Subject: Tender enquiry, driverless tracked rice combine harvesters

Dear design office,

Our provincial machinery service harvests rice for about nine hundred smallholdings. Drivers are hard to find in the season, so we are preparing a tender for 100 tracked combines a year that steer themselves by satellite. A person must still be able to drive one by hand between fields, and to stop it by radio. The driverless functions will be assessed to ISO 18497.

The crop is standing or partly lodged paddy of about 8 t/ha, often on wet ground. The machine should cut at least 2.0 m wide at up to 4 km/h, leave stubble as short as 100 mm, and lift its cutting table clear of 500 mm bunds when it turns. Grain loss should stay below 3 %.

It should hold at least 1.3 m³ of grain and empty itself within three minutes. Our trailers have sides 2.8 m high and may stand to the left, to the right or behind. Grain must fall at least 1.5 m out from the machine, also on a 10 % side slope.

Limits:
- 6.0 m long, 2.9 m wide and 3.1 m high in transport
- 4.0 t empty
- mean ground pressure of 30 kPa with a full tank
- 300 mm clear of the ground under the middle

With a full tank it should climb a 25 % ramp. Between fields it should reach 8 km/h. One filling of diesel should last five hours.

Our workshops keep 12 V electrical spares, and our survey antennas have the 5/8-11 thread; please keep to both. Field mechanics have hand tools only, so blockages and daily cleaning must be reachable without a workshop.

Kind regards,
Head of Machinery Procurement

The designer's answer:

## What the field asks

At 4 km/h (1.11 m/s) and 2.06 m of knife, 0.8 kg/m² of grain gives 1.8 kg/s, with about as much straw. The full machine weighs 3.4 t plus 1.05 t of wet grain and 0.1 t of driver, or 44.6 kN. A 25 % ramp takes 10.8 kN of that. With 15 % rolling resistance in mud, the tracks must pull 17.5 kN.

## Fitting thresher and tank into 6 m

| Choice | Taken | Rejected, and why |
|---|---|---|
| Separation | Lengthwise rotor in a 2.17 m thresher | Drum and straw walkers: at 1 kg/s of straw per m² and 0.74 m width, 2.4 m of walker plus 0.8 m of drum. With 2.7 m of header and 0.5 m of outlet that is 6.4 m |
| Grain tank | Beside the thresher, grain centre about 1.5 m high | Above it: 1.3 m³ would lie 0.9 m deep on a 1.89 m lid, centre about 2.35 m high on soft ground |
| Unloader at rest | Forward, over the header | Rearward: 8.5 m long |
| Unloader | Tube that slews 270° | Fixed tube: serves one side only |

The thresher stands on the left; engine, driver's seat and tank stand on the right. The forward stow has a price: the spout hangs over the reel's path. The rams therefore carry position sensors. While the boom is under 20°, the controller keeps reel lift plus 1.7 times header lift within 21°.

## From knife to sieve

The engine turns at 2,400 rpm, and fixed belts, chains and gears set the rest.

- **Knife:** a 28.6 mm crank through a 75:100 bell crank gives 57.2 x 100/75 = 76.3 mm of stroke, one section pitch, at 465 cycles/min.
- **Reel:** 34 rpm at 450 mm radius is 1.58 m/s, 1.4 times the ground speed at 4 km/h. An eccentric spider keeps the tines at one angle, so they enter lodged crop without raking it.
- **Feeder:** it swings about its own head shaft, so its chain keeps 1,340 mm centres at every header height.
- **Rotor:** 678 rpm at 620 mm over the pegs gives 22 m/s. The pegs pass 20 mm from the concave and 14 mm from its rub bars.
- **Cleaning:** a fan and a sieve box with 30 mm stroke. Unthreshed heads go up a riser, past a toothed beater and back to the sieve.

## Force on each axis

| Axis | Needs | Has |
|---|---|---|
| Tracks | 17.5 kN | 2 x 2,000 N m / 0.129 m = 31 kN |
| Header lift | 480 kg at 1.7 m plus 40 kg at 2.16 m: 8.9 kN m | 50 mm ram, 160 bar: 31.4 kN x 0.477 m = 15 kN m, at the lowest position |
| Reel lift | 100 kg at 0.9 m: 0.9 kN m | Two 32 mm rams: 25.7 kN x 0.465 m = 12 kN m |
| Unloader lift | 95 kg at 1.8 m plus 20 kg at the spout: 2.4 kN m | 40 mm ram: 20.1 kN x 0.175 m = 3.5 kN m, at the top |
| Unloader slew | 10 % of that moment: 240 N m | 100 N m x 72/18 = 400 N m, before losses |

Check valves hold the rams, and a self-locking worm holds the turret. The masses are estimates.

The lift ram's 20 mm pins see about 240 MPa in bending at working load, and about 405 MPa at relief pressure if the ram's eye bears evenly. Normalised C45 may yield at 305 MPa, so the pins are of quenched and tempered 42CrMo4, which yields at 750 MPa.

## Stopping without a driver

A bought hydrostatic transaxle carries steering clutches and spring-applied brakes. Current releases the brakes, through the stop button's contacts. The button or the radio also drops the relay that feeds valves and fuel solenoid. Button pressed or engine dead, both tracks brake. Guidance has its own 5 A rail and stays awake.

## Making a hundred a year

| Pieces | Material | Process | What it asks of the shape |
|---|---|---|---|
| Chassis, header beams | S235, S355 tube | Sawn, drilled, welded | Straight lengths, square ends |
| Thresher, feeder, header, tank | S235 sheet, mostly 2 and 3 mm | Laser, folding, welding | Simple bends, no dies |
| Covers | DC01, 1.5 mm | Laser, folding, powder coat | Turned edges for stiffness |
| 16 rollers, 2 idlers, 15 pulleys | Cast iron | Sand casting, turning | Round patterns, stock on turned faces |
| 5 auger elbows | Aluminium A356 | Sand casting round one core, milling | One elbow for all five corners |
| Most cross and auger shafts | C45, S355 | 30 mm bright bar, milled key seats | One diameter, so one type of flange bearing |
| Knife sections | C45 | Laser, hardened to 52 HRC, ground | Flat, two bevels |
| Canopy | ASA | Vacuum forming | Draft, wide radii |
| Fuel tank | HDPE | Rotomoulding | Even wall, 45 mm corners |
| Valve board cover | PA12 | Powder printing | No mould |

Engine, transaxle, gearboxes, rams, swivels, bearings, chains, belts, tracks and guidance units are bought. Looms and hoses follow the chassis and cross the header pivot and turret in slack loops.

## Building it and reaching in

The welded chassis takes its rollers, transaxle and engine first. The thresher is built up separately from fan to rotor and bolted down, then come feeder and header, the belts on the left, tank and unloader. Covers follow; the tracks go on last, with the idlers forward.

Hand knobs hold the concave doors, trough doors, tank clean-out, engine doors and radiator mesh. The side cover lifts off two pins after one knob. Two steel channels laid over the ram rods hold header and reel up for work underneath.

## Check against the brief

| Target | Verdict |
|---|---|
| Transport size | Met: 5.4 x 2.56 x 2.79 m, over reel tines, guards and canopy |
| 4.0 t empty | Estimated 3.4 t; to be weighed |
| 30 kPa | 44.6 kN / (2 x 0.55 x 1.56 m) = 26 kPa, on the estimated mass; to be confirmed |
| 300 mm clearance | Met in the middle: 350 mm over 0.4 m. The arches slope down to about 200 mm beside the tracks |
| 2.0 m cut | Met: 2.06 m of knife, 2.2 m between walls |
| 4 km/h, 3 % loss | To be tested |
| Stubble and bunds | Met: knife down to 52 mm; lowest point of the raised header about 570 mm. With the unloader stowed, the reel must first go down to 6° below its working position |
| 1.3 m³ | Missed: 1.45 m³ to the roof, but grain enters at one wall, 1.88 m up, and its heap leaves the far side unfilled. At 30° the heap drops 0.58 x 0.66 m of mean distance from the inlet = 0.38 m. That leaves 1.23 m² x (0.08 m above the inlet's top + 0.38 m) = 0.57 m³ empty, so it holds about 0.9 m³. The inlet must rise, a levelling auger spread the grain and the tank grow wider: in the present one, even a ridge at roof height along the middle leaves 1.23 m² x 0.58 x 0.25 m of mean distance = 0.18 m³ empty, so 1.27 m³. Sizes to be worked out, filling to be tested |
| Three minutes | 0.044 m³/s swept x 35 % fill: about 95 s; to be tested |
| Trailers | Height met: at 20° lift the spout's lower edge is 3.11 m high. Grain falls 1.8 m out on the left, the nearest side, or about 1.5 m when a 10 % slope leans the machine away, but only 1.4 m from the spout's inner edge. The 1.5 m isn't sure there, so the unloader tube must grow longer, by a length to be worked out |
| Unloading on a 10 % slope | 400 against 240 N m; friction to be tested. Slopes much over 15 % are out of reach |
| 25 % ramp | Pull is enough; grip in mud to be tested |
| 8 km/h | Met: 1,185°/s at 0.81 m per turn is 9.6 km/h |
| Five hours | 78 l at about 12 l/h: 6.5 h; to be tested |
| 12 V, 5/8-11 | Met |
| Steering by satellite | Antennas, gyro and computer are in place; how well the machine keeps its line is to be tested |
| Hand tools | Met for daily cleaning; missed for a jammed header and for the rotor under its 50 kg lid, see below |
| Driving by hand, stop by radio | Met: seat and joystick; the hand-held sender that comes with the receiver drops the stop relay. Its range and the stopping distance are to be tested |
| ISO 18497 | Missed, and still to be assessed: the only obstacle radar looks back; another must stop the machine for people ahead, its range to be worked out and its sight of people in standing paddy to be tested |

Weak spots that I must still close:

- Header and reel have no clutch or reverser of their own. A jam there means stopping the thresher and clearing by hand. The feeder belt's jockey must work as a clutch, like the thresher's, and the feeder shaft needs a hexagon end, so that a socket spanner through the front cover can turn the header back with the engine off. The jockey's room to swing is to be worked out.
- Reel speed is fixed, so at 2 km/h the bars move 2.8 times as fast as the machine and may shatter grain. The reel needs a drive that follows the travel speed, such as a hydraulic motor, whose size is to be worked out.
- The upper sieve's fins can't be set for different crops. They need pivots and a common setting lever.
- The thresher lid has six knobs and no hinge, and the unloader rests on it. The boom must go up and slew aside first, so that it can't sink on to anyone, and its ram has a hose-burst valve like the header's. Then the lid must be lifted away. It weighs about 50 kg, so it needs a hinge and locking gas struts. How far the lid can open beside the grain riser is to be worked out.
- The canopy has an opening of about 680 x 360 mm in its roof, so it doesn't keep rain off the driver. It needs a closing panel.

## Short tank, blind header

The model that follows doesn't have the larger tank, the forward radar, the header clutch, the feeder shaft's hexagon, the hinged lid, the canopy's closing panel, the longer unloader tube, the reel's own drive or the settable fins yet. Radar, clutch, hexagon, lid and reel drive hold up its release; tank and unloader tube hold up our offer.

design.py (build123d, millimetres) builds the pieces and their assembly, and ends with product, the parts list, where each made piece names the folder of its shop programs. Part 1 of 10:

FILE: design.py
"""Driverless tracked rice combine. x points rearward, y to the machine's right; x = 0 is the front of the side cover."""

import math
from collections import namedtuple
from functools import cache

from build123d import *


X, Y, Z = Vector(1, 0, 0), Vector(0, 1, 0), Vector(0, 0, 1)
ADD, CUT, KEEP = Mode.ADD, Mode.SUBTRACT, Mode.INTERSECT
VIEWS = {"x": Plane.YZ, "y": Plane.XZ, "z": Plane.XY}
WAYS = {"x": X, "y": Y, "z": Z}
Bolts = namedtuple("Bolts", "size grip seats")
Jockey = namedtuple("Jockey", "centre slot_angle y width wall_y d grooves noses", defaults=[(0, 0)])


def both(v, about=0):
    return (about - v, about + v)


def spaced(first, last, count):
    return [first + (last - first) * k / (count - 1) for k in range(count)]


def polar(radius, angle, about=(0, 0)):
    return (about[0] + radius * math.cos(math.radians(angle)), about[1] + radius * math.sin(math.radians(angle)))


def at_y(point, y):
    """A point (x, z) of the side view, at that y."""
    return Vector(point[0], y, point[1])


def place(origin, z=Z, x=None):
    """The place whose z axis points along z."""
    return Plane(origin, x_dir=x or (Y if abs(Vector(z).X) > 0.99 else X), z_dir=z).location


def spot(frame, x=0, y=0, z=0):
    return (frame * Pos(x, y, z)).position


def bolts(size, grip, way, points, frame=Pos()):
    """A bolted joint: the heads sit at the points and face that way; grip is the thickness that they clamp."""
    return Bolts(size, grip, [frame * place(p, way) for p in points])


def repeated(joint, frames):
    return Bolts(joint.size, joint.grip, [frame * seat for frame in frames for seat in joint.seats])


# Standard sizes
CLEARANCE = {3: 3.4, 4: 4.5, 5: 5.5, 6: 6.6, 8: 9, 10: 11, 12: 13.5, 16: 17.5, 20: 22}
HEXAGON = {5: (8, 3.5, 4.7), 6: (10, 4, 5.2), 8: (13, 5.3, 6.8), 10: (16, 6.4, 8.4), 12: (18, 7.5, 10.8), 16: (24, 10, 14.8), 20: (30, 12.5, 18)}  # flats, head, nut
WASHER = {6: (6.4, 18, 1.6), 8: (8.4, 24, 2), 10: (10.5, 30, 2.5)}  # ISO 7093: bore, outside, thickness
SHAFT_D, STOUT_SHAFT_D, HUB_PLAY, HUB_WALL, HUB_NECK = 30, 40, 0.02, 13, 18
HUB_BORE, HUB_D = SHAFT_D + HUB_PLAY, SHAFT_D + 2 * HUB_WALL
KEYS = {30: (8, 7, 4), 40: (12, 8, 5)}  # DIN 6885 A, by shaft: wide, high, sunk
KEY_L, LONG_KEY_L, KEYWAY_DEPTH, KEY_PLAY = 28, 56, 3.3, 0.036
UNIT_BOLT_PITCH, UNIT_FOOT, UNIT_HEIGHT = 90.5, 12, 32  # flange bearing unit SBLF206
BELT_TOP, BELT_DEPTH, BELT_PROUD, GROOVE_PITCH, GROOVE_DEPTH, GROOVE_ANGLE = 16.3, 13, 3.5, 19, 17.5, 38  # ISO 4183 SPB; one angle for all diameters
JOCKEY_RACE_D, JOCKEY_NOSE, BRACKET_H, BRACKET_T, SPACER = 76, 15, 31, 4, (25, 6, 49)
JOCKEY_D, JOCKEY_W = 125, {1: 22, 2: 40, 3: 64}  # wide by ribs; no XPB belt runs on less than 112
JOCKEY_SLOT = (-30, 70)  # a jockey's travel, from its place on a new belt
CHAIN_PITCH, TOOTH_W, SPROCKET_L = 15.875, 9, 32  # ISO 606 10B-1
PIN_D, STUD_D, BUSH_SEAT, SHAFT_HOLE, LEAD_HOLE, LEAD_IN = 20, 36, 38, 40, 9, 1
CLINCH = {6: (8.75, 11, 4)}  # clinch nuts: hole, body, height
COLLAR_SCREW, SPROCKET_SCREW = place((0, SHAFT_D / 2 + 6, UNIT_HEIGHT - 5), Y), place((0, SHAFT_D / 2 + 12, 17), Y)
SKIN, WALL, STOUT = 1.5, 2, 3  # sheet gauges


def on_shaft(centre, y, way=Y, x=X):
    """A place on a cross shaft."""
    return place(at_y(centre, y), way, x)


def flat_place(corners, toward, t):
    """The mid-plane of a plate that lies on three corners, with its metal toward a point."""
    a, b, c = corners
    normal = (b - a).cross(c - a).normalized()
    return place(a + normal * math.copysign(t / 2, normal.dot(toward - a)), normal, b - a)


def door_screws(centre, r, slopes, stations, view=Plane.XZ):
    """The knobs of a door under a trough, on both its slopes."""
    seats = []
    for s, slope in zip((-1, 1), slopes):
        out = s * slope - 90
        foot = view.from_local_coords(polar(34, out + 90 * s, polar(r + 2 * WALL, out, centre)))
        seats += [place(foot + station, view.from_local_coords(polar(1, out)), view.z_dir) for station in stations]
    return Bolts(6, 2 * WALL, seats)


def ram_places(foot, head, pin_way=Y):
    """The places of a ram's barrel and rod."""
    return [place(end, head - foot, pin_way.cross(head - foot)) for end in (foot, head)]


def jockey_place(jockey, out=0):
    """A place on a jockey's axis, so far out from its wall, with x along the slot."""
    return on_shaft(jockey.centre, jockey.wall_y, Y * (jockey.y - jockey.wall_y), at_y(polar(1, jockey.slot_angle), 0)) * Pos(0, 0, out)


def jockey_reach(jockey):
    return abs(jockey.y - jockey.wall_y) - jockey.width / 2 - jockey.noses[0]


def jockey_seat(jockey):
    turn = 180 * (jockey.noses[0] < jockey.noses[1])
    return jockey_place(jockey, abs(jockey.y - jockey.wall_y)) * Rot(turn, 0, 0) * Pos(0, 0, 1 - jockey.width / 2)


def jockey_bolt(jockey):
    head = jockey_reach(jockey) + jockey.width + sum(jockey.noses)
    return Bolts(12, head - BRACKET_H + BRACKET_T, [jockey_place(jockey, head)])


def unit_bolts(frames, wall):
    return repeated(bolts(10, UNIT_FOOT + wall, Z, [(x, 0, UNIT_FOOT) for x in both(UNIT_BOLT_PITCH / 2)]), frames)


# Chassis and running gear
DECK_Z, BEARER, RIM, RAIL, BEAM = 690, (60, 60, 6), (40, 60, 6), (60, 140, 6), (60, 100, 6)  # tube: wide, high, wall
BEARER_X, DECK_Y = (-150, 330, 520, 1200, 1825, 2200), (-950, 1040)
DECK_HOLE_Y, DECK_SLEEVE = (-926, -134, 220, 750, 980), (17.2, 2.3)  # 3/8 inch pipe
BEARER_Z = DECK_Z - BEARER[1] / 2
RAIL_X, RAIL_Y, RAIL_Z = (-190, 2220), 280, DECK_Z - BEARER[1] - RAIL[1] / 2
GAUGE, TRACK_W, TRACK_LINKS, TRACK_T, LUG_H = 1250, 550, 56, 30, 45  # rubber track 550 x 90 x 56
ROLLER_D, ROLLER_W, IDLER_D, DRIVE_R, DRIVE_TEETH, DRIVE_TOOTH, DRIVE_T = 200, 190, 280, 114, 9, 22, 20
ROLLER_X, ROLLER_Z = spaced(-160, 1400, 7), LUG_H + TRACK_T + ROLLER_D / 2
DRIVE, IDLER, TOP_ROLLER = (-400, 400), (1630, 264), (620, 420)
BEAM_X, BEAM_Y = (-240, 1500), 470
ARCH_X, ARCH_T = (-70, 10, 1230, 1310), 12
GUIDE, GUIDE_X, SLIDE, SLIDE_X, TENSION_T = (60, 80, 4), (1335, 1565), (50, 70), (1385, 1675), 16
SUPPORT_Y, SUPPORT_T = BEAM_Y - BEAM[0] / 2, 12
WHEEL_SEAT, IDLER_SEAT, HUB_LIP, WHEEL_BEARING = 58, 4, 37, (35, 72, 17)  # shoulders from the wheel's middle, hub beyond them; 6207
WHEEL_SPACER = (42, 3)  # the tube between the inner rings
WHEELS = [place(at_y(c, s * GAUGE / 2), Y * s) for s in (-1, 1) for c in [*((x, ROLLER_Z) for x in ROLLER_X), TOP_ROLLER]]
IDLERS = [place(at_y(IDLER, s * GAUGE / 2), Y * s) for s in (-1, 1)]
DRIVES = [place(at_y(DRIVE, s * GAUGE / 2), Y * s, -X) for s in (-1, 1)]
HUBS = [(at, WHEEL_SEAT) for at in WHEELS] + [(at, IDLER_SEAT) for at in IDLERS]
DRIVE_BOLTS = bolts(12, DRIVE_T, Z, [(*polar(62, 60 * k), DRIVE_T / 2) for k in range(6)])
AXLE_BOLTS = [bolts(12, SUPPORT_T, Y * s, [at_y(polar(75, a, DRIVE), s * SUPPORT_Y) for a in (-100, -35, 35, 100)]) for s in (-1, 1)]
LOCK_X, GUIDE_TOP = both(UNIT_BOLT_PITCH / 2, 1480), ROLLER_Z + BEAM[1] / 2 + GUIDE[1]
GUIDE_Z = GUIDE_TOP - GUIDE[1] / 2
SLIDE_LOCKS = bolts(10, 9, Z, [(x, 0, GUIDE_TOP + 19) for x in LOCK_X])
LIFT_FOOT, LUG_T = (-240, 590), 10

# Engine and transaxle
CRANK, PUMP_SHAFT = (90, 930), (-400, 800)
MOUNT_H, CRANK_PULLEY_D, SHARED_PULLEY_Y = 40, 170, 5.5  # one pulley drives the travel and the unloading belt
THRESH_BELT_Y, TRAVEL_BELT_Y, UNLOAD_BELT_Y = -75, SHARED_PULLEY_Y - GROOVE_PITCH / 2, SHARED_PULLEY_Y + GROOVE_PITCH
PUMP_PULLEY_Y = TRAVEL_BELT_Y - GROOVE_PITCH / 2
ENGINE_PULLEYS = [on_shaft(CRANK, THRESH_BELT_Y), on_shaft(CRANK, SHARED_PULLEY_Y), on_shaft(PUMP_SHAFT, PUMP_PULLEY_Y)]
ENGINE_FEET = [(x, y) for x in BEARER_X[:2] for y in DECK_HOLE_Y[2:4]]
ENGINE_BOLTS = bolts(10, 12 + MOUNT_H + BEARER[1], Z, [(x, y, DECK_Z + MOUNT_H + 12) for x, y in ENGINE_FEET])
ACTUATOR_BOLTS = bolts(8, 8, -X, [(DRIVE[0] - 108, 105, z) for z in (725, 865)])
STEERING_VALVE, STEERING_BLOCK = place((DRIVE[0] - 130, -60, 520), -X, Z), (120, 80, 60)
BELT_GUARD_Z, BELT_GUARD_Y = 1164, (-109, 132)
BELT_GUARD_PATH = [(-520, 700), (-520, 935), (-230, BELT_GUARD_Z), (640, BELT_GUARD_Z), (640, 800)]

THRESHER_Y, THRESHER_W, THRESHER_X, SILL_Z = -530, 740, (60, 2230), 1600
INSIDE_Y, OUTSIDE_Y = both(THRESHER_W / 2, THRESHER_Y), both(THRESHER_W / 2 + STOUT, THRESHER_Y)
CHAMBER_X = (330, THRESHER_X[1] - STOUT)
LID_HALF = [(415, SILL_Z, 0), (378, SILL_Z, 4), (345, 1735, 120), (175, 1883, 30)]  # out, up, bend radius
ROTOR_Z, ROTOR_D, BAR_CIRCLE, BAR_D, PEG_D, CONCAVE_R = 1520, 620, 470, 34, 12, 330
ROTOR_TUBE_X, PEG_BAR_X, DISC_X, CONE_X, CONE_D = (350, 2190), (621, 2205), (620, 1397, 2174), (350, 620), (280, 440)
PEG_X = spaced(700, 2060, 10)
ROTOR = place((0, THRESHER_Y, ROTOR_Z), X, Z)
PEG_BARS = [ROTOR * Rot(0, 0, 60 * k) * Pos(BAR_CIRCLE / 2, 0, sum(PEG_BAR_X) * (k % 2)) * Rot(180 * (k % 2), 0, 0) for k in range(6)]
DISC_T, NUT_BAR = 6, (70, 20, 12)
PEG_BAR_BOLTS = repeated(bolts(12, BAR_D, X, [((BAR_CIRCLE + BAR_D) / 2, 0, x + DISC_T + NUT_BAR[1] / 2) for x in DISC_X]), [ROTOR * Rot(0, 0, 60 * k) for k in range(6)])
CONCAVE_X, CONCAVE_L, LEDGE_Z, LEDGE = (610, 1070, 1530), 458, 1540, (32, 8)
WINDOW_X, WINDOW_L, RUB_BAR, RUB_ANGLES, CONCAVE_RIB_X = spaced(40, CONCAVE_L - 40, 8), 42, (10, 6), spaced(-73.5, 73.5, 8), both(108, CONCAVE_L / 2)
BULKHEAD_X, CUT_OFF_Z, OUTLET_Z = 606, 938, 1420
STRAW_SLIDE, STRAW_SLIDE_L = Pos(CONCAVE_X[-1] + CONCAVE_L + 4, THRESHER_Y, ROTOR_Z - CONCAVE_R - 7) * Rot(0, 31, 0), 338
STRAW_SLIDE_BOLTS = Bolts(8, STOUT + WALL, [STRAW_SLIDE * place((x, s * (THRESHER_W / 2 + STOUT), -20), Y * s) for s in (-1, 1) for x in (40, 170)])
BEVEL, FEED_SHAFT, FAN, GRAIN_AUGER, TAIL_AUGER, SIEVE_SHAFT = (200, ROTOR_Z), (160, 1175), (460, 870), (950, 830), (1440, 830), (2100, 940)
HEADER_CHAIN_Y, INNER_BELT_Y, ROTOR_BELT_Y, OUTER_BELT_Y, FEEDER_BELT_Y = -951, -960, -966, -1009, -1018.5
SHORT_NECK = 1  # pulleys without a set screw are shut in along their shafts
ROTOR_INPUT_KEYS, INPUT_CLIP_Y = ((THRESHER_Y - ROTOR_BELT_Y, LONG_KEY_L), THRESHER_Y - FEEDER_BELT_Y), -1040.5
AUGER_TROUGH_R, TROUGH_SLOPES, TROUGH_DOOR_HALF = 78, (40, 28), 130
TROUGH_DOOR_SCREWS = {c: door_screws(c, AUGER_TROUGH_R, TROUGH_SLOPES, [Y * y for y in both(TROUGH_DOOR_HALF / 2, THRESHER_Y)]) for c in (GRAIN_AUGER, TAIL_AUGER)}
SCROLL_R, SCROLL_BOLT_Y, SHUTTER_TRAVEL = 165, spaced(THRESHER_Y - 300, THRESHER_Y + 300, 3), (-45, 35)
SCROLL_BOLTS = [bolts(6, 2 * WALL, -X, [(FAN[0] - SCROLL_R - WALL, y, FAN[1] + 42) for y in SCROLL_BOLT_Y]), bolts(6, 2 * WALL, -Z, [(FAN[0] + 120, y, FAN[1] - SCROLL_R - WALL) for y in SCROLL_BOLT_Y])]
SHUTTERS = [on_shaft(FAN, y, Y * s, X * -s) for s, y in zip((-1, 1), OUTSIDE_Y)]
SHUTTER_SCREWS = bolts(6, WALL + STOUT, Z, [(x, 165, WALL) for x in both(115)])
SIEVE_X, SIEVE_Z, SIEVE_HALF, SIEVE_THROW, SIEVE_BEARING = (650, 2200), (1015, 1130), 338, 15, (75, 115, 20)  # 6015
SIEVE_TOP, CHAFFER_Z, FIN_X, GRAIN_SIEVE_X = 1150, 1068, spaced(962, 1882, 24), (820, 1460)
APRON = Pos(BULKHEAD_X + STOUT + SKIN, THRESHER_Y, ROTOR_Z - CONCAVE_R - 4) * Rot(180, 0, 0)  # one more fin, on the bulkhead, sheds grain on to the pan
GRAIN_SIEVE_BOLTS = Bolts(6, STOUT + WALL, [on_shaft((x, SIEVE_Z[0] + 25), THRESHER_Y + s * (SIEVE_HALF + STOUT), Y * s) for s in (-1, 1) for x in (900, 1400)])
SEAL_X, SEAL_Y, SEAL_Z = (612, 1940), SIEVE_HALF + STOUT + 0.2, (1128, 1197)
SIEVE_SEALS = [Pos(sum(SEAL_X) / 2, THRESHER_Y, 0) * Rot(0, 0, turn) for turn in (180, 0)]
SEAL_BOLTS = bolts(6, STOUT + WALL, -Y, [(x, SEAL_Y, SEAL_Z[1] - 13) for x in spaced(-620, 620, 5)])
SIEVE_CRANK, SIEVE_GUIDE, GUIDE_SLOPE = (SIEVE_SHAFT[0] + SIEVE_THROW, SIEVE_SHAFT[1]), (760, 1065), 20
SIEVE_RINGS = [on_shaft(SIEVE_CRANK, THRESHER_Y + s * (SIEVE_HALF - 8), Y * s) for s in (-1, 1)]
SIEVE_PIN_Y, FAN_PIN_Y = both(SIEVE_HALF - 26, THRESHER_Y), both(300, THRESHER_Y)
GUIDE_PLATES = [on_shaft(polar(SIEVE_THROW, GUIDE_SLOPE, SIEVE_GUIDE), THRESHER_Y + s * (SIEVE_HALF + STOUT), Y * s, at_y(polar(1, GUIDE_SLOPE), 0)) for s in (-1, 1)]
GUIDE_PLATE_BOLTS = bolts(6, 12 + STOUT, Z, [(x, 0, 12) for x in both(52)])
GUIDE_STUD_BOLTS = Bolts(10, STOUT, [on_shaft(SIEVE_GUIDE, y, Y * s) for s, y in zip((-1, 1), OUTSIDE_Y)])
FAN_UNITS, SIEVE_UNITS, FEED_UNITS = ([on_shaft(c, y, Y * s) for s, y in zip((-1, 1), OUTSIDE_Y)] for c in (FAN, SIEVE_SHAFT, FEED_SHAFT))
AUGER_UNITS = [on_shaft(c, OUTSIDE_Y[0], -Y) for c in (GRAIN_AUGER, TAIL_AUGER)]
ROTOR_UNIT = [place((THRESHER_X[1], THRESHER_Y, ROTOR_Z), X)]
THRESHER_BOLTS = bolts(10, STOUT + BEARER[1], Z, [(x, y, DECK_Z + STOUT) for x in BEARER_X[1::2] for y in DECK_HOLE_Y[:2]])
CONCAVE_BOLTS = bolts(8, STOUT, Z, [(x, y, LEDGE_Z + STOUT) for x in (60, CONCAVE_L - 60) for y in both(354, THRESHER_Y)])
CONCAVES = [Pos(x, 0, 0) for x in CONCAVE_X]
LID_BOLTS = bolts(6, WALL + STOUT, Z, [(x, y, SILL_Z + WALL) for x in spaced(420, 2080, 3) for y in both(398, THRESHER_Y)])
BEVEL_BOLTS = bolts(12, 12, -X, [(CHAMBER_X[0] - STOUT - 12, y, z) for y in both(107, THRESHER_Y) for z in both(55, ROTOR_Z)])
ROTOR_KEY = (CHAMBER_X[0] - 55, LONG_KEY_L)
RETURN_CHUTE = Pos(TAIL_AUGER[0], INSIDE_Y[1], 1300)
RETURN_BOLTS = bolts(6, STOUT + WALL, Y, [(x, STOUT, 20) for x in both(135)], RETURN_CHUTE)
PAN_DROP, PAN_SEAL = 167, 15  # under the head shaft; the feeder's floor squeezes the strip by 4
VANES = [Pos(x, THRESHER_Y, LID_HALF[-1][1]) * Rot(0, 0, -15) for x in spaced(640, 2020, 7)]
VANE_BOLTS = bolts(8, WALL + STOUT, Z, [(20, y, WALL) for y in both(145)])
LID_RAIL_PATH = [Vector(x, THRESHER_Y - y, z) for x, y, z in ((355, 400, SILL_Z + WALL), (355, 400, SILL_Z + 69), (2205, 400, SILL_Z + 69), (2205, 400, SILL_Z + WALL))]
LID_RAIL, LID_RIB_X, LID_RIB = (36, 18, 2), (CHAMBER_X[0], 2150), (6, 15)  # bend radius, tube, wall; thick, high
RAIL_POST = Pos((LID_RAIL_PATH[0] + LID_RAIL_PATH[-1]) / 2 - Z * WALL)
COVER_Y, POST_D, POST_L = -1062, 25, 157.5
COVER_POSTS = {"front": [(332, 1140), (335, 1420)], "side": [(2090, 1405), (700, 1130), (600, 1550), (2160, 1550)], "fore skirt": [(90, 740), (90, 960), (1020, 1050), (1150, 770)], "aft skirt": [(1370, 1050), (1230, 770), (2172, 1068), (2165, 740)]}
COVER_SCREWS = {name: bolts(8, SKIN, -Y, [at_y(c, COVER_Y) for c in posts]) for name, posts in COVER_POSTS.items()}
COVER_PEG, PEG_INSET = (8, 70), 50  # the side cover hangs on two pins, and one knob locks it
COVER_PEGS = [Pos(x, COVER_Y + PEG_INSET, z + 22) for x, z in COVER_POSTS["side"][2:]]

# Threshing clutch: a ram pulls a jockey pulley into the belt, and lets it go 40 slack
CLUTCH_PIVOT, CLUTCH_JOCKEY, CLUTCH_JOCKEY_D, CLUTCH_ENDS, CLUTCH_SWING = (110, 800), (226, 791), 170, ((185, 1070), (185, 830)), 39
CLUTCH_ARM_Y = (THRESH_BELT_Y - JOCKEY_W[3] / 2 - 12, THRESH_BELT_Y - JOCKEY_W[3] / 2)
CLUTCH_RAM_Y = (OUTSIDE_Y[1] + CLUTCH_ARM_Y[0]) / 2
CLUTCH_RAM = ram_places(*(at_y(end, CLUTCH_RAM_Y) for end in CLUTCH_ENDS))
THRESH_JOCKEY = Jockey(CLUTCH_JOCKEY, 0, THRESH_BELT_Y, JOCKEY_W[3], CLUTCH_ARM_Y[1], CLUTCH_JOCKEY_D, 0)
JOCKEY_BOLT = bolts(12, JOCKEY_W[3], Y, [at_y(CLUTCH_JOCKEY, THRESH_BELT_Y + JOCKEY_W[3] / 2)])

# Elbows and risers
ELBOW_LEG, ELBOW_D, ELBOW_BORE, FLANGE_D, FLANGE_T, FLANGE_PCD = 150, 208, 194, 260, 10, 236
PAD_Z, PAD_D, PAD_BORE, PAD_PILOT, SOCKET_Z, SOCKET_KEY, FLIGHT_START = 112, 172, 134, (138, 6), 27, 44, 98
MITRE_HUB_D, MITRE_L, MITRE_CASE = 64, 60, 96  # the mitre gears are sized for a jam at which the unloading clutch slips
RISER_Y, RISER_D, RISER_TOPS, HEAD_H = OUTSIDE_Y[1] + ELBOW_LEG, 159, (1880, 1340), 130
HEAD_HALF, HEAD_BACK, HEAD_REACH, SOCKET_FLOAT = 95, 100, 165, 4  # each head reaches through its wall; each shaft end has room to float in its socket
RISER_SEALS = [Pos(c[0], y, z) for c, y, z in zip((GRAIN_AUGER, TAIL_AUGER), (RISER_Y + ELBOW_LEG - 1, OUTSIDE_Y[1]), RISER_TOPS)]
BEATER_Z = spaced(30, 98, 3)  # the rethresher's teeth, in the head of the tailings riser
COMB = Pos(0, STOUT - HEAD_BACK - SHAFT_D / 2, (BEATER_Z[1] - BEATER_Z[0]) / 2) * Rot(0, 0, 90)  # a third beater stands still on the back wall
SMALL_FLIGHT, LARGE_FLIGHT, SPOUT_FLIGHT = (SHAFT_D, 140, 148), (SHAFT_D, 180, 175), (42.4, 180, 180)  # core, outside, pitch
FLANGE_RING = [polar(FLANGE_PCD / 2, 45 + 90 * k) for k in range(4)]
PORTS = [place(X * ELBOW_LEG, X, Z), place(Y * ELBOW_LEG, Y, Z)]
PAD_BOLTS = bolts(6, 8, Z, [(*polar(77, 45 + 90 * k), PAD_Z + 8) for k in range(4)])
RISER_ELBOWS = [place(at_y(c, RISER_Y), X, Z) for c in (GRAIN_AUGER, TAIL_AUGER)]
RISER_FEET = [Pos(at_y(c, RISER_Y)) for c in (GRAIN_AUGER, TAIL_AUGER)]
RISER_HEADS = [Pos(c[0], RISER_Y, z) * Rot(0, 0, turn) for c, z, turn in zip((GRAIN_AUGER, TAIL_AUGER), RISER_TOPS, (0, 180))]
HEAD_UNIT = Pos(0, 0, HEAD_H)


def flight_places(flight, turns, frame, start=FLIGHT_START):
    """Sectional flights of one turn each, end to end along a shaft."""
    return [frame * Pos(0, 0, start + flight[2] * k) for k in range(turns)]


def flange_bolts(frames, grip=FLANGE_T):
    return repeated(bolts(8, grip, Z, [(*c, grip) for c in FLANGE_RING]), frames)


RISER_WALL_BOLTS = flange_bolts([at * PORTS[1] for at in RISER_ELBOWS], STOUT)

FEEDER_SLOPE, FEEDER_L, FEEDER_HALF, FEEDER_DEPTH, FEEDER_FACE = 24, 1340, 300, 150, -1138
FEEDER = Pos(at_y(FEED_SHAFT, THRESHER_Y)) * Rot(0, -FEEDER_SLOPE, 0)
FEEDER_WAY, FEEDER_UP_WAY = FEEDER.x_axis.direction, FEEDER.z_axis.direction


def on_feeder(along, up):
    """A point of the side view, from the head shaft along and square to the feeder."""
    return polar(up, FEEDER_SLOPE + 90, polar(along, FEEDER_SLOPE, FEED_SHAFT))


def feeder_reach(up, x=FEEDER_FACE + 8):
    """How far along the feeder the line at that height meets x."""
    return (x - on_feeder(0, up)[0]) / math.cos(math.radians(FEEDER_SLOPE))


def pan_height(x):
    return on_feeder(feeder_reach(-PAN_DROP, x), -PAN_DROP)[1]


def ramp_corners(s):
    """The plate that leads one corner of the square inlet into the round concave: its toe, foot and head."""
    corners = ((300, THRESHER_W / 2, pan_height(300)), (BULKHEAD_X, 125, pan_height(BULKHEAD_X)), (BULKHEAD_X, THRESHER_W / 2, ROTOR_Z - 85))
    return [Vector(x, THRESHER_Y + s * out, z) for x, out, z in corners]


RAMPS = [flat_place(ramp_corners(s), ROTOR.position, STOUT) for s in (-1, 1)]
PIVOT_T, PIVOT_PLATE_X, DOUBLER_T, PIVOT_TIE, INLET_X, INLET_Z, INLET_SIDE_W = 12, 290, 6, (100, 860), 226, 1332, 52
PIVOT_HALF, INLET_SIDE_L = THRESHER_W / 2 - PIVOT_T, math.floor(INLET_Z - pan_height(INLET_X + STOUT))
GUSSET = (90, 58)  # along the feeder, and up its flange
GUSSETS = [Pos(at_y(on_feeder(feeder_reach(up), up), y) - Z * drop) for up, half, drop in ((FEEDER_DEPTH + WALL, FEEDER_HALF, 0), (-FEEDER_DEPTH - 2 * STOUT, FEEDER_HALF - STOUT, GUSSET[1])) for y in both(half, THRESHER_Y)]
TRUNNION_BOLTS, DOWEL_PITCH = unit_bolts(FEED_UNITS, STOUT + PIVOT_T), 96
TRUNNION_DOWELS = [at * Pos(0, y, 0) for at in FEED_UNITS for y in both(DOWEL_PITCH / 2)]
# Ram stops: channels that are laid over the rods of the raised header and reel, and are carried on the feeder's side
RAM_STOPS = [on_shaft(on_feeder(-720, up), THRESHER_Y + FEEDER_HALF + STOUT, Y, FEEDER_WAY) for up in (-70, -10)]
RAM_STOP, RAM_STOP_SCREW = (235, 40, 28), bolts(6, 2 * STOUT, Z, [Z * STOUT])
FEED_DRUM, FEED_DRUM_D, STRAND_R, STRAND_Y, TAKE_UP = on_feeder(-FEEDER_L, 0), 123, 68.5, both(200), 20
FEEDER_SHAFT_SPAN = (FEEDER_BELT_Y - 25, OUTSIDE_Y[1] + 36)
FEEDER_SHAFT_KEYS = ((FEEDER_BELT_Y + 10, LONG_KEY_L), HEADER_CHAIN_Y - 11, *(THRESHER_Y + y + 11 for y in STRAND_Y))
SLATS = [Pos(-FEEDER_L / 2, 0, 0) * Rot(0, turn, 0) * Pos(x, 0, STRAND_R + 17) for turn in (0, 180) for x in spaced(-580, 580, 4)]
SLAT_BOLTS = bolts(6, 3, Z, [(2, y, 3) for y in STRAND_Y])
DRUM_UNITS = [on_shaft(FEED_DRUM, THRESHER_Y + s * (FEEDER_HALF + STOUT), Y * s, Z) for s in (-1, 1)]
PIVOT_RINGS = [on_shaft(FEED_SHAFT, THRESHER_Y + s * FEEDER_HALF, Y * s) for s in (-1, 1)]
NIPPLE = place((-42, 0, 15), -X)
LIFT_HEAD = on_feeder(-1000, -225)
LIFT_RAM = ram_places(at_y(LIFT_FOOT, -RAIL_Y), at_y(LIFT_HEAD, -RAIL_Y))
FEEDER_COVER_Y = THRESHER_Y - FEEDER_HALF - STOUT - POST_L - SKIN
FEEDER_COVER_SCREWS = bolts(8, SKIN, -Y, [at_y(on_feeder(*c), FEEDER_COVER_Y) for c in ((-250, 130), (-700, -80), (-1100, 90))])
FEEDER_LID_BOLTS = bolts(6, 2 * WALL, Z, [(x, y, FEEDER_DEPTH + 2 * WALL) for x in (-900, -560) for y in both(215)], FEEDER)

HEADER_HALF, AUGER, TROUGH_R, LIP_X, HEADER_TOP = 1100, (-1470, 480), 270, -1970, 830
HEADER_OUT, FLOOR_Z = HEADER_HALF + STOUT, AUGER[1] - TROUGH_R
HEADER_BEAM, BEAM_Z, NOSE, NOSE_SLOPE = (60, 60, 4), (400, 800), (-2540, 265), 25
COUNTERSHAFT, CHAIN_Y, HEADER_BOLT_Y = (-1130, 295), (1145, 1195, 1235), FEEDER_HALF + 24
HEADER_BOLTS = bolts(12, 8 + HEADER_BEAM[0], X, [(FEEDER_FACE + 8, y, z) for y in both(HEADER_BOLT_Y, THRESHER_Y) for z in (BEAM_Z[0] - 10, BEAM_Z[1] + 10)])
COUNTER_UNITS = [on_shaft(COUNTERSHAFT, s * HEADER_OUT, Y * s) for s in (-1, 1)]
MIDDLE_UNIT, MIDDLE_PLATE_T = [on_shaft(COUNTERSHAFT, HEADER_CHAIN_Y + 52, -Y, Z)], 10  # a third bearing takes the header chain's pull
COUNTER_KEYS = (HEADER_CHAIN_Y - 11, CHAIN_Y[0] + 11)
AUGER_ENDS = [on_shaft(AUGER, s * HEADER_OUT, Y * s) for s in (-1, 1)]
HEADER_FLIGHT, DRUM_HALF = (300, 500, 460), 1085  # drum, outside, pitch
FINGER_Y, FINGER_D, FINGER_L, FINGER_PIN, FINGER_SPAN = spaced(-790, -340, 11), 12, 205, polar(45, 180, AUGER), (-813, -317)
FINGER_GUIDES = [on_shaft(AUGER, y) * Rot(0, 0, 45 + 90 * k) * place(X * HEADER_FLIGHT[0] / 2, X) for k, y in enumerate(FINGER_Y)]
FINGERS = [place(at_y(FINGER_PIN, y), spot(at, z=-1.5) - at_y(FINGER_PIN, y), Y) for y, at in zip(FINGER_Y, FINGER_GUIDES)]
DRUM_CAP_BOLTS = Bolts(6, STOUT, [Rot(0, 0, 60 + 120 * k) * place((HEADER_FLIGHT[0] / 2, 0, 12 - DRUM_HALF), X) for k in range(3)])
HAND_HOLE, HAND_HOLE_ANGLE, BEARING_DISC_Y = (-780, -350), 22, FINGER_SPAN[1] + 19.3
DRUM_COVER_Y, DRUM_COVER_ANGLE = (HAND_HOLE[0] - 15, HAND_HOLE[1] + 15), HAND_HOLE_ANGLE + 11
DRUM_COVER_BOLTS = Bolts(6, WALL + STOUT + 0.1, [Rot(0, 0, a) * place((HEADER_FLIGHT[0] / 2 + WALL, 0, y), X) for a in both(HAND_HOLE_ANGLE + 6) for y in both(170, sum(HAND_HOLE) / 2)])
DRUM_CAPS = [Pos(), Pos(0, 0, BEARING_DISC_Y + DRUM_HALF - 12)]
KNIFE_PITCH, GUARD_X, GUARD_Z, KNIFE_X, SECTION_T, BACK_T = 76.2, -2000, FLOOR_Z - WALL, -2040, 2.5, 6
KNIFE_Z = GUARD_Z + 10.05
GUARDS = [Pos(GUARD_X, 2 * KNIFE_PITCH * (k - 6.5), GUARD_Z) for k in range(14)]
GUARD_BOLTS = bolts(10, 10, Z, [(0, y, 10) for y in both(KNIFE_PITCH / 2)])
SECTIONS = [Pos(KNIFE_X, KNIFE_PITCH * (k - 13), KNIFE_Z) for k in range(27)]
SECTION_EDGE, SECTION_BEVEL, RIVET_Y = ((-14, 37.9), (-66, 7)), 22, both(25.4)  # the sections are hardened to 52 HRC
BELL_PIVOT, BELL_ARM, KNIFE_CRANK_R, BALL_W = (KNIFE_X + 100, -1172), 75, 28.6, 21
BELL_Z, BELL_T, ROD_END_L, BALL_SPACER = KNIFE_Z + 14, 16, 64, (21.3, 2.6, 6)
CRANK_BALL = at_y(COUNTERSHAFT, BELL_PIVOT[1] - BELL_ARM) - Z * KNIFE_CRANK_R
BELL_BALL = Vector(BELL_PIVOT[0], BELL_PIVOT[1] - BELL_ARM, BELL_Z + BELL_T + BALL_SPACER[2] + BALL_W / 2)
PITMAN_WAY = (BELL_BALL - CRANK_BALL).normalized()
KNIFE_CRANK = on_shaft(COUNTERSHAFT, CRANK_BALL.Y + BALL_W / 2 + BALL_SPACER[2] + 20, -Y)
BALL_BOLTS = Bolts(16, BALL_W + BALL_SPACER[2], [place(CRANK_BALL - Y * BALL_W / 2, -Y), Pos(BELL_BALL + Z * BALL_W / 2)])

# Reel
REEL, REEL_R, REEL_PHASE, SPIDER_Y, SPIDER_T, ARM_PIVOT, ARM_Y, EAR_Y = (-2100, 1090), 450, 46, 1030, 4, (-1220, 880), 1108, 1154
REEL_THROW, ECCENTRIC_Y, ECCENTRIC_D = 60, 1080, 200
ARM_TUBE, ARM_TUBE_END, ARM_SEAT = (48, 5.5), EAR_Y - 3.5, 22
REEL_KEYS, ECCENTRIC_GRIP = (CHAIN_Y[2] - 11,), STOUT + ARM_Y - ECCENTRIC_Y + 6
REEL_ECCENTRIC = (REEL[0] + REEL_THROW, REEL[1])
TINE_BARS = [Pos(at_y(polar(REEL_R, REEL_PHASE + 72 * k, REEL), 0)) for k in range(5)]
BAR_Y, BAR_WALL = (-SPIDER_Y - 22, SPIDER_Y + 14), 2.5
TINE_Y, TINE_WIRE, TINE_GAP, TINE_BEND = spaced(-864, 864, 7), 4.5, 144, 6.5
TINE_BOLTS = bolts(8, TINE_WIRE + SHAFT_D, -X, [(-SHAFT_D / 2 - TINE_WIRE, y, 0) for y in TINE_Y])
REEL_UNITS = [on_shaft(REEL, s * (ARM_Y + STOUT), Y * s, Z) for s in (-1, 1)]
PIVOTS = [on_shaft(ARM_PIVOT, s * (EAR_Y + 8), Y * s) for s in (-1, 1)]
PIVOT_BOLTS = bolts(8, 8, Z, [(*polar(32, 120 * k), 8) for k in range(3)])
REEL_RAM_FOOT, REEL_RAM_HEAD, REEL_RAM_Y, IDLER_BEARING = (-1700, 440), (-1740, 960), 1170, (25, 52, 15)
REEL_RAMS = [ram_places(at_y(REEL_RAM_FOOT, y), at_y(REEL_RAM_HEAD, y)) for y in both(REEL_RAM_Y)]
GUARD_Y = ARM_Y + STOUT + POST_L + SKIN
REEL_GUARD_SCREWS = bolts(8, SKIN, Y, [at_y(c, GUARD_Y) for c in ((-1900, 1040), (-1450, 925))])
CHAIN_GUARD_Y = HEADER_OUT + POST_L + SKIN
CHAIN_GUARD_SCREWS = bolts(8, SKIN, Y, [at_y(c, CHAIN_GUARD_Y) for c in ((-1110, 480), (-1400, 300), (-1340, 715))])
PITMAN_GUARD_BOLTS = bolts(6, SKIN + STOUT, -Y, [(x, -HEADER_OUT - SKIN, 392) for x in (-1900, -1620, -1100)])


# Jockeys: each is set in a slot. The grooved ones run inside their belts; a flat one on a belt's back is as large as its driving pulley
def belt_jockey(centre, slot_angle, y, ribs, wall_y=None):
    """Without a wall, its bracket stands on a post beside the belt."""
    width, nose = JOCKEY_W[ribs], JOCKEY_NOSE * (ribs == 1)
    return Jockey(centre, slot_angle, y, width, wall_y or y + width / 2 + nose + BRACKET_H, JOCKEY_D, ribs, (nose, nose))


def flat_jockey(centre, slot_angle, wall_y, spacer, noses):
    """Its hub has a nose on one side, which faces the wall or the bolt's head."""
    out = BRACKET_H + spacer + noses[0] + JOCKEY_W[2] / 2
    return Jockey(centre, slot_angle, wall_y + math.copysign(out, wall_y), JOCKEY_W[2], wall_y, JOCKEY_D, 0, noses)


NOSE_IN, NOSE_OUT = (JOCKEY_NOSE, 0), (0, JOCKEY_NOSE)
CHAIN_JOCKEYS = {"header": flat_jockey((-235, 1003), 125, THRESHER_Y - FEEDER_HALF - STOUT, SPACER[2], NOSE_IN),
                 "auger": flat_jockey((-1252, 452), 35, HEADER_OUT, 0, NOSE_OUT),
                 "idler": flat_jockey((-1256, 616), -15, HEADER_OUT, SPACER[2], NOSE_OUT)}
JOCKEYS = {"travel": belt_jockey((BEARER_X[0], 1010), 90, PUMP_PULLEY_Y, 3),
           "unloading": belt_jockey((BEARER_X[1] + 1, 994), 90, UNLOAD_BELT_Y, 1),
           "rotor": belt_jockey((486, 1257), 20, ROTOR_BELT_Y, 3, OUTSIDE_Y[0]),
           "feeder": flat_jockey((100, 1395), -20, OUTSIDE_Y[0], SPACER[2], NOSE_IN),
           "grain": belt_jockey((705, 983), 90, OUTER_BELT_Y, 1, OUTSIDE_Y[0]),
           "tailings": belt_jockey((1195, 977), 90, INNER_BELT_Y, 1, OUTSIDE_Y[0]),
           "sieve": belt_jockey((1749, 1037), 100, OUTER_BELT_Y, 1, OUTSIDE_Y[0]), **CHAIN_JOCKEYS}
SINGLE_BELTS, BANDED_BELTS, FLAT_JOCKEYS = ([name for name, j in JOCKEYS.items() if j.grooves == n] for n in (1, 3, 0))
JOCKEY_POSTS = [Pos(JOCKEYS[name].centre[0], JOCKEYS[name].wall_y + HEADER_BEAM[1] / 2, DECK_Z) for name in ("travel", "unloading")]
BELT_GUARD_BOLTS = repeated(bolts(8, SKIN, Z, [(x, 0, BELT_GUARD_Z + SKIN - DECK_Z) for x in both((HEADER_BEAM[0] + POST_D) / 2)]), JOCKEY_POSTS)

TANK_X, TANK_Y, TANK_TOP, TANK_AUGER = (545, 1800), (145, 1130), 2090, (480, 830)
UNLOAD_SHAFT = (TANK_X[0] - 70, TANK_AUGER[1])
TANK_BOLTS = bolts(10, 5 + WALL + BEARER[1], -Z, [(x, y, DECK_Z - BEARER[1]) for x in BEARER_X[2::2] for y in DECK_HOLE_Y[2::2]])
UNLOAD_BOX_BOLTS = bolts(12, WALL, X, [(TANK_X[0] + WALL, y, z) for y in both(45, TANK_AUGER[0]) for z in both(35, TANK_AUGER[1])])
STEADY_X, STEADY_Y, STEADY_PITCH = (515, 540), (97, 137), 104  # a post on the deck holds the gearbox's neck, next to its pulley
STEADY_BOLTS = bolts(10, 12, -X, [(STEADY_X[0] - 12, sum(STEADY_Y) / 2, z) for z in both(STEADY_PITCH / 2, TANK_AUGER[1])])
HOPPER_SLOPE, HOPPER_R, TANK_DOOR_X = 36, 100, (1480, 1760)
TANK_DOOR_SCREWS = door_screws(TANK_AUGER, HOPPER_R, (HOPPER_SLOPE, HOPPER_SLOPE), [X * sum(TANK_DOOR_X) / 2], Plane.YZ)
TANK_HATCH = ((700, 1400), (330, 950))
TANK_LID_BOLTS = bolts(6, SKIN + WALL, Z, [(x, y, TANK_TOP + SKIN) for x in both(280, sum(TANK_HATCH[0]) / 2) for y in both(335, sum(TANK_HATCH[1]) / 2)])

# Unloader
TURRET_X, TURRET_Z, SLEW_Z, SWIVEL_L, STOW_YAW, STOW_DROOP = 2060, 2250, 1610, 80, 17, 1.7
TUBE_D, TUBE_JOINT, TUBE_BAND, TUBE_END, SPOUT_L, SPOUT_DROP = 200, 1700, (1950, 2040), 3530, 290, 255
HANGER_T, CORE_START, JOURNAL_PIN, STUB_L = 6, TUBE_JOINT + 28, TUBE_JOINT + 50, 100
HINGE_SHAFT = [(z, 2 * ELBOW_LEG + SWIVEL_L - z) for z in (SOCKET_Z, SOCKET_KEY)]  # ends and keys
FOOT = Pos(TURRET_X, *TANK_AUGER)
CORE_END, CORE_WALL = TUBE_END + SPOUT_L - 22, 6  # the spout auger's core tube
COLUMN_PAD_X = (BEARER_X[-1] + BEARER[0] / 2, BEARER_X[-1] + BEARER[0] / 2 + STEADY_X[1] - STEADY_X[0])  # the column's foot is bolted to the last bearer
COLUMN_BOLTS = bolts(10, FLANGE_T, X, [(COLUMN_PAD_X[1] + FLANGE_T, y, BEARER_Z) for y in both(STEADY_PITCH / 2, TANK_AUGER[0])])
TURRET = Pos(TURRET_X, TANK_AUGER[0], TURRET_Z) * Rot(0, 0, 180 + STOW_YAW)
BOOM = TURRET * Pos(0, 2 * ELBOW_LEG + SWIVEL_L, 0) * Rot(0, STOW_DROOP, 0)
BOOM_WAY, HINGE_WAY = BOOM.x_axis.direction, BOOM.y_axis.direction
BOOM_AXIS, HINGE_AXIS, FLOOR_AXIS = BOOM * place((0, 0, 0), X, Z), TURRET * place((0, 0, 0), Y, Z), FOOT * place((0, 0, 0), -X, Z)
FOOT_ELBOW, HEAD_ELBOW, BOOM_ELBOW = FOOT * place((0, 0, 0), -Y, Z), TURRET * place((0, 0, 0), X, -Z), BOOM * place((0, 0, 0), -Z, X)
SWIVELS = [Pos(TURRET_X, TANK_AUGER[0], SLEW_Z + SWIVEL_L / 2), HINGE_AXIS * Pos(0, 0, ELBOW_LEG + SWIVEL_L / 2)]
RING_GEAR = TURRET * Pos(0, 0, SLEW_Z + SWIVEL_L - TURRET_Z)
SHELF = Pos(TURRET_X, TANK_AUGER[0], SLEW_Z)
SLEW_MODULE, RING_TEETH, PINION_TEETH, GEAR_T, GEAR_BACKLASH = 4, 72, 18, 15, 0.3  # a pinion of 55 HRC on a ring of 30 HRC
SLEW_MOTOR = SHELF * Rot(0, 0, 180 + STOW_YAW) * Pos(SLEW_MODULE * (RING_TEETH + PINION_TEETH) / 2, 0, 0)
SLEW_MOTOR_BOLTS = bolts(8, 8, Z, [(*polar(38, a), 0) for a in (-90, 0, 90)])
TANK_BEAM = Pos(TANK_X[1] - WALL - HEADER_BEAM[0] / 2, 0, SLEW_Z + 55)
PINION_GUARD_BOLTS = bolts(8, WALL, Z, [(x, -117, WALL) for x in (-215, -135)], SHELF)
SHELF_BOLTS = bolts(10, 8 + WALL + HEADER_BEAM[0], X, [(TANK_X[1] + 8, y, TANK_BEAM.position.Z) for y in both(100, TANK_AUGER[0])])
BOOM_RAM_Y, BOOM_RAM_FOOT, BOOM_RAM_HEAD = 158, (60, -480), (215, -70)
BOOM_RAM_ENDS = [TURRET * Pos(at_y(BOOM_RAM_FOOT, BOOM_RAM_Y)), BOOM * Pos(at_y(BOOM_RAM_HEAD, BOOM_RAM_Y - 2 * ELBOW_LEG - SWIVEL_L))]
BOOM_RAM = ram_places(BOOM_RAM_ENDS[0].position, BOOM_RAM_ENDS[1].position, HINGE_WAY)
REST_AT, REST_POST = 1880, (40, 40, 3)
REST = Pos(spot(BOOM, REST_AT)) * Rot(0, 0, STOW_YAW)
REST_R = TUBE_D / 2 + 7

# Covers
COVER_X, COVER_Z, SKIRT_SEAM, SEAM = (0, 356, 2280), (DECK_Z, 1090, SILL_Z), 1180, 3
HOOD_PATH = [(COVER_Y + SKIN, SILL_Z), (-900, 1835), (-700, 1872), (-330, 1872), (-160, SILL_Z), (-115, SILL_Z)]
HOOD_BOLTS = bolts(8, SKIN + STOUT, Z, [(x, -132, SILL_Z + SKIN) for x in (100, 280)])
LATCH = on_shaft((204, 1155), COVER_Y, -Y, Z)
LATCH_BOLT = Bolts(8, SKIN + WALL, [LATCH])
TAIL_PATH = [(2236, SILL_Z), (2290, SILL_Z), (2495, 1340), (2495, 1190)]
CHEEK_SEAM = ((2190, 1300), (2455, 1080))
CHEEK_BOLTS = [Bolts(6, SKIN + STOUT, [on_shaft((2208, z), y + s * SKIN, Y * s) for s, y in zip((-1, 1), OUTSIDE_Y) for z in heights]) for heights in ((1350, 1540), (780, 1180))]
CHUTE = Pos(2262, THRESHER_Y, 1000) * Rot(0, 20, 0)
CHUTE_BOLTS = Bolts(8, SKIN + WALL, [CHUTE * place((x, s * (THRESHER_W / 2 + STOUT + SKIN), 24), Y * s) for s in (-1, 1) for x in (30, 140)])

# Station
FLOOR_X, STATION_Y, PLATFORM_Z, BONNET_Z, LEVER_Z, BONNET_Y = (-860, -243), (150, 1080), 960, 1400, 1445, 320
OUTRIGGER_Y, TRAY_Z, SEAT_Y = (300, 1000), DECK_Z + STOUT, 560
CONSOLE_X, CONSOLE_Y, CONSOLE_TOP = (-858, -722), (152, 780), 1560
CONSOLE_PATH = [(CONSOLE_X[1] - WALL, 1455), (CONSOLE_X[1] - WALL, 1520), (-770, CONSOLE_TOP), (CONSOLE_X[0], CONSOLE_TOP), (CONSOLE_X[0], PLATFORM_Z), (-815, PLATFORM_Z)]
FLOOR_BOLTS = [bolts(6, WALL + STOUT, -Z, [(x, y, PLATFORM_Z - STOUT) for x, y in spots]) for spots in (((-833, 220), (-833, 700)), ((-650, 174), (-330, 174), (-270, 400), (-270, 900)))]
LOOM_HOLE, SERVICE_HOLE = (-780, 470), 80
SERVICE_PLUG = Pos(CRANK[0], DECK_HOLE_Y[4], BONNET_Z)  # over the radiator cap
SCREEN_BOLTS = [bolts(6, 2 * WALL, Z, [(x, 1060, BONNET_Z + WALL) for x in (-190, -50, 20, 380)]), bolts(6, WALL, Y, [(x, STATION_Y[1] + WALL, BEARER_Z) for x in (-80, 430)])]
INTAKE_X, INTAKE_Z, MESH_T = (-190, 480), (740, 1340), 0.8
MESH_SCREWS = bolts(6, STOUT + WALL, Y, [(x, STATION_Y[1] + WALL + STOUT, z) for x in (INTAKE_X[0] - 28, INTAKE_X[1] + 28) for z in both(240, sum(INTAKE_Z) / 2)])
# Service doors: before and over the engine, over fuse box and oil tank, and beside the concaves; the opening's length and width
SERVICE_DOOR = (520, 260)
ENGINE_DOORS, FLOOR_DOORS = [place((FLOOR_X[1] - 2 * WALL, 700, 1180), -X, Y), place((215, 625, BONNET_Z), Z, Y)], [place((-490, 642, PLATFORM_Z), Z, Y)]
CONCAVE_DOORS = [on_shaft((x, 1365), OUTSIDE_Y[0], -Y) for x in (990, 1600)]
ENGINE_DOOR_SCREWS, STOUT_DOOR_SCREWS = (bolts(6, STOUT + t, Z, [(x, 0, STOUT) for x in both(SERVICE_DOOR[0] / 2 + 18)]) for t in (WALL, STOUT))
SEAT_BEARER = (30, 30, 3)
PANEL_BOLTS = [bolts(6, 2 * WALL, X, [(CONSOLE_X[1], y, 1480) for y in (260, 700)]), bolts(8, WALL + STOUT, Z, [(CONSOLE_X[1] + 22, y, PLATFORM_Z + WALL) for y in (260, 700)])]
BONNET_REAR_BOLTS = bolts(6, 2 * WALL, -X, [(TANK_X[0] - WALL, y, BONNET_Z + 24) for y in (340, 810, 1055)])
SEAT = Pos(-120, SEAT_Y, BONNET_Z)
SEAT_BOLTS = bolts(8, WALL, -Z, [(x, y, -WALL) for x in (-80, 140) for y in both(140)])
CANOPY, CANOPY_T, CANOPY_TOP, CANOPY_FLARE = Pos(-250, SEAT_Y, 2752) * Rot(0, 4.7, 0), 4, (487, 300), (1.05, 1.6, 0.55)  # flare: front, rear, sides
ROOF_PANEL, ROOF_RISE = ((-280, 380), both(170)), 15
CANOPY_RIM = [(-640, 370), (158, 418), (242, 442), (461, 433), (589, 330)]
CANOPY_BOLTS = bolts(10, CANOPY_T + 6, Z, [(x, y, 0) for x in (-280, 150) for y in both(240)])
STRUT_X, STRUT_Y, STRUT_D, STRUT_BEND = 460, both(160, SEAT_Y), 42, 130
STRUT_PATH = [Vector(STRUT_X, 0, BONNET_Z + 6), Vector(STRUT_X, 0, 2160), spot(CANOPY, 270, -SEAT_Y, -31.05), spot(CANOPY, -315, -SEAT_Y, -31.05)]
STRUT_BOLTS = [bolts(10, 6 + WALL, Z, [(STRUT_X, y, BONNET_Z + 6) for y in both(90, SEAT_Y)]), bolts(10, 4 + WALL, -X, [(TANK_X[0] - 4, y, 2030) for y in both(90, SEAT_Y)])]
HANDRAIL_PATH = [Vector(-835, 185, CONSOLE_TOP), Vector(-835, 185, 1820), Vector(-835, 745, 1820), Vector(-835, 745, CONSOLE_TOP)]
STALK_PATH = [Vector(-830, 1040, PLATFORM_Z), Vector(-830, 1040, 1650), Vector(-975, 1040, 1830), Vector(-975, 1040, 1950)]
MIRROR_ARM_PATH = [Vector(0, -975, 1560), Vector(-180, -975, 1560), Vector(-225, -975, 1620)]
HANDRAIL, STALK = (80, 26, 2), (50, 20, 2)  # bend radius, tube, wall
MAST, MAST_L, STUD_L, STUD_THREAD, STUD_SPAN = Pos(270, 235, LEVER_Z), 660, 60, (15.9, 25.4 / 11), (4, 18)  # 5/8-11 UNC
ANTENNAS = [Pos(1590, 900, TANK_TOP + STUD_L), MAST * Pos(0, 0, MAST_L + STUD_L)]

# Fittings: each stands on its panel along z
LEAD, TANK_LEAD = Pos(0, 19, 0), Pos(TANK_X[0] - 20, 181, LEVER_Z)
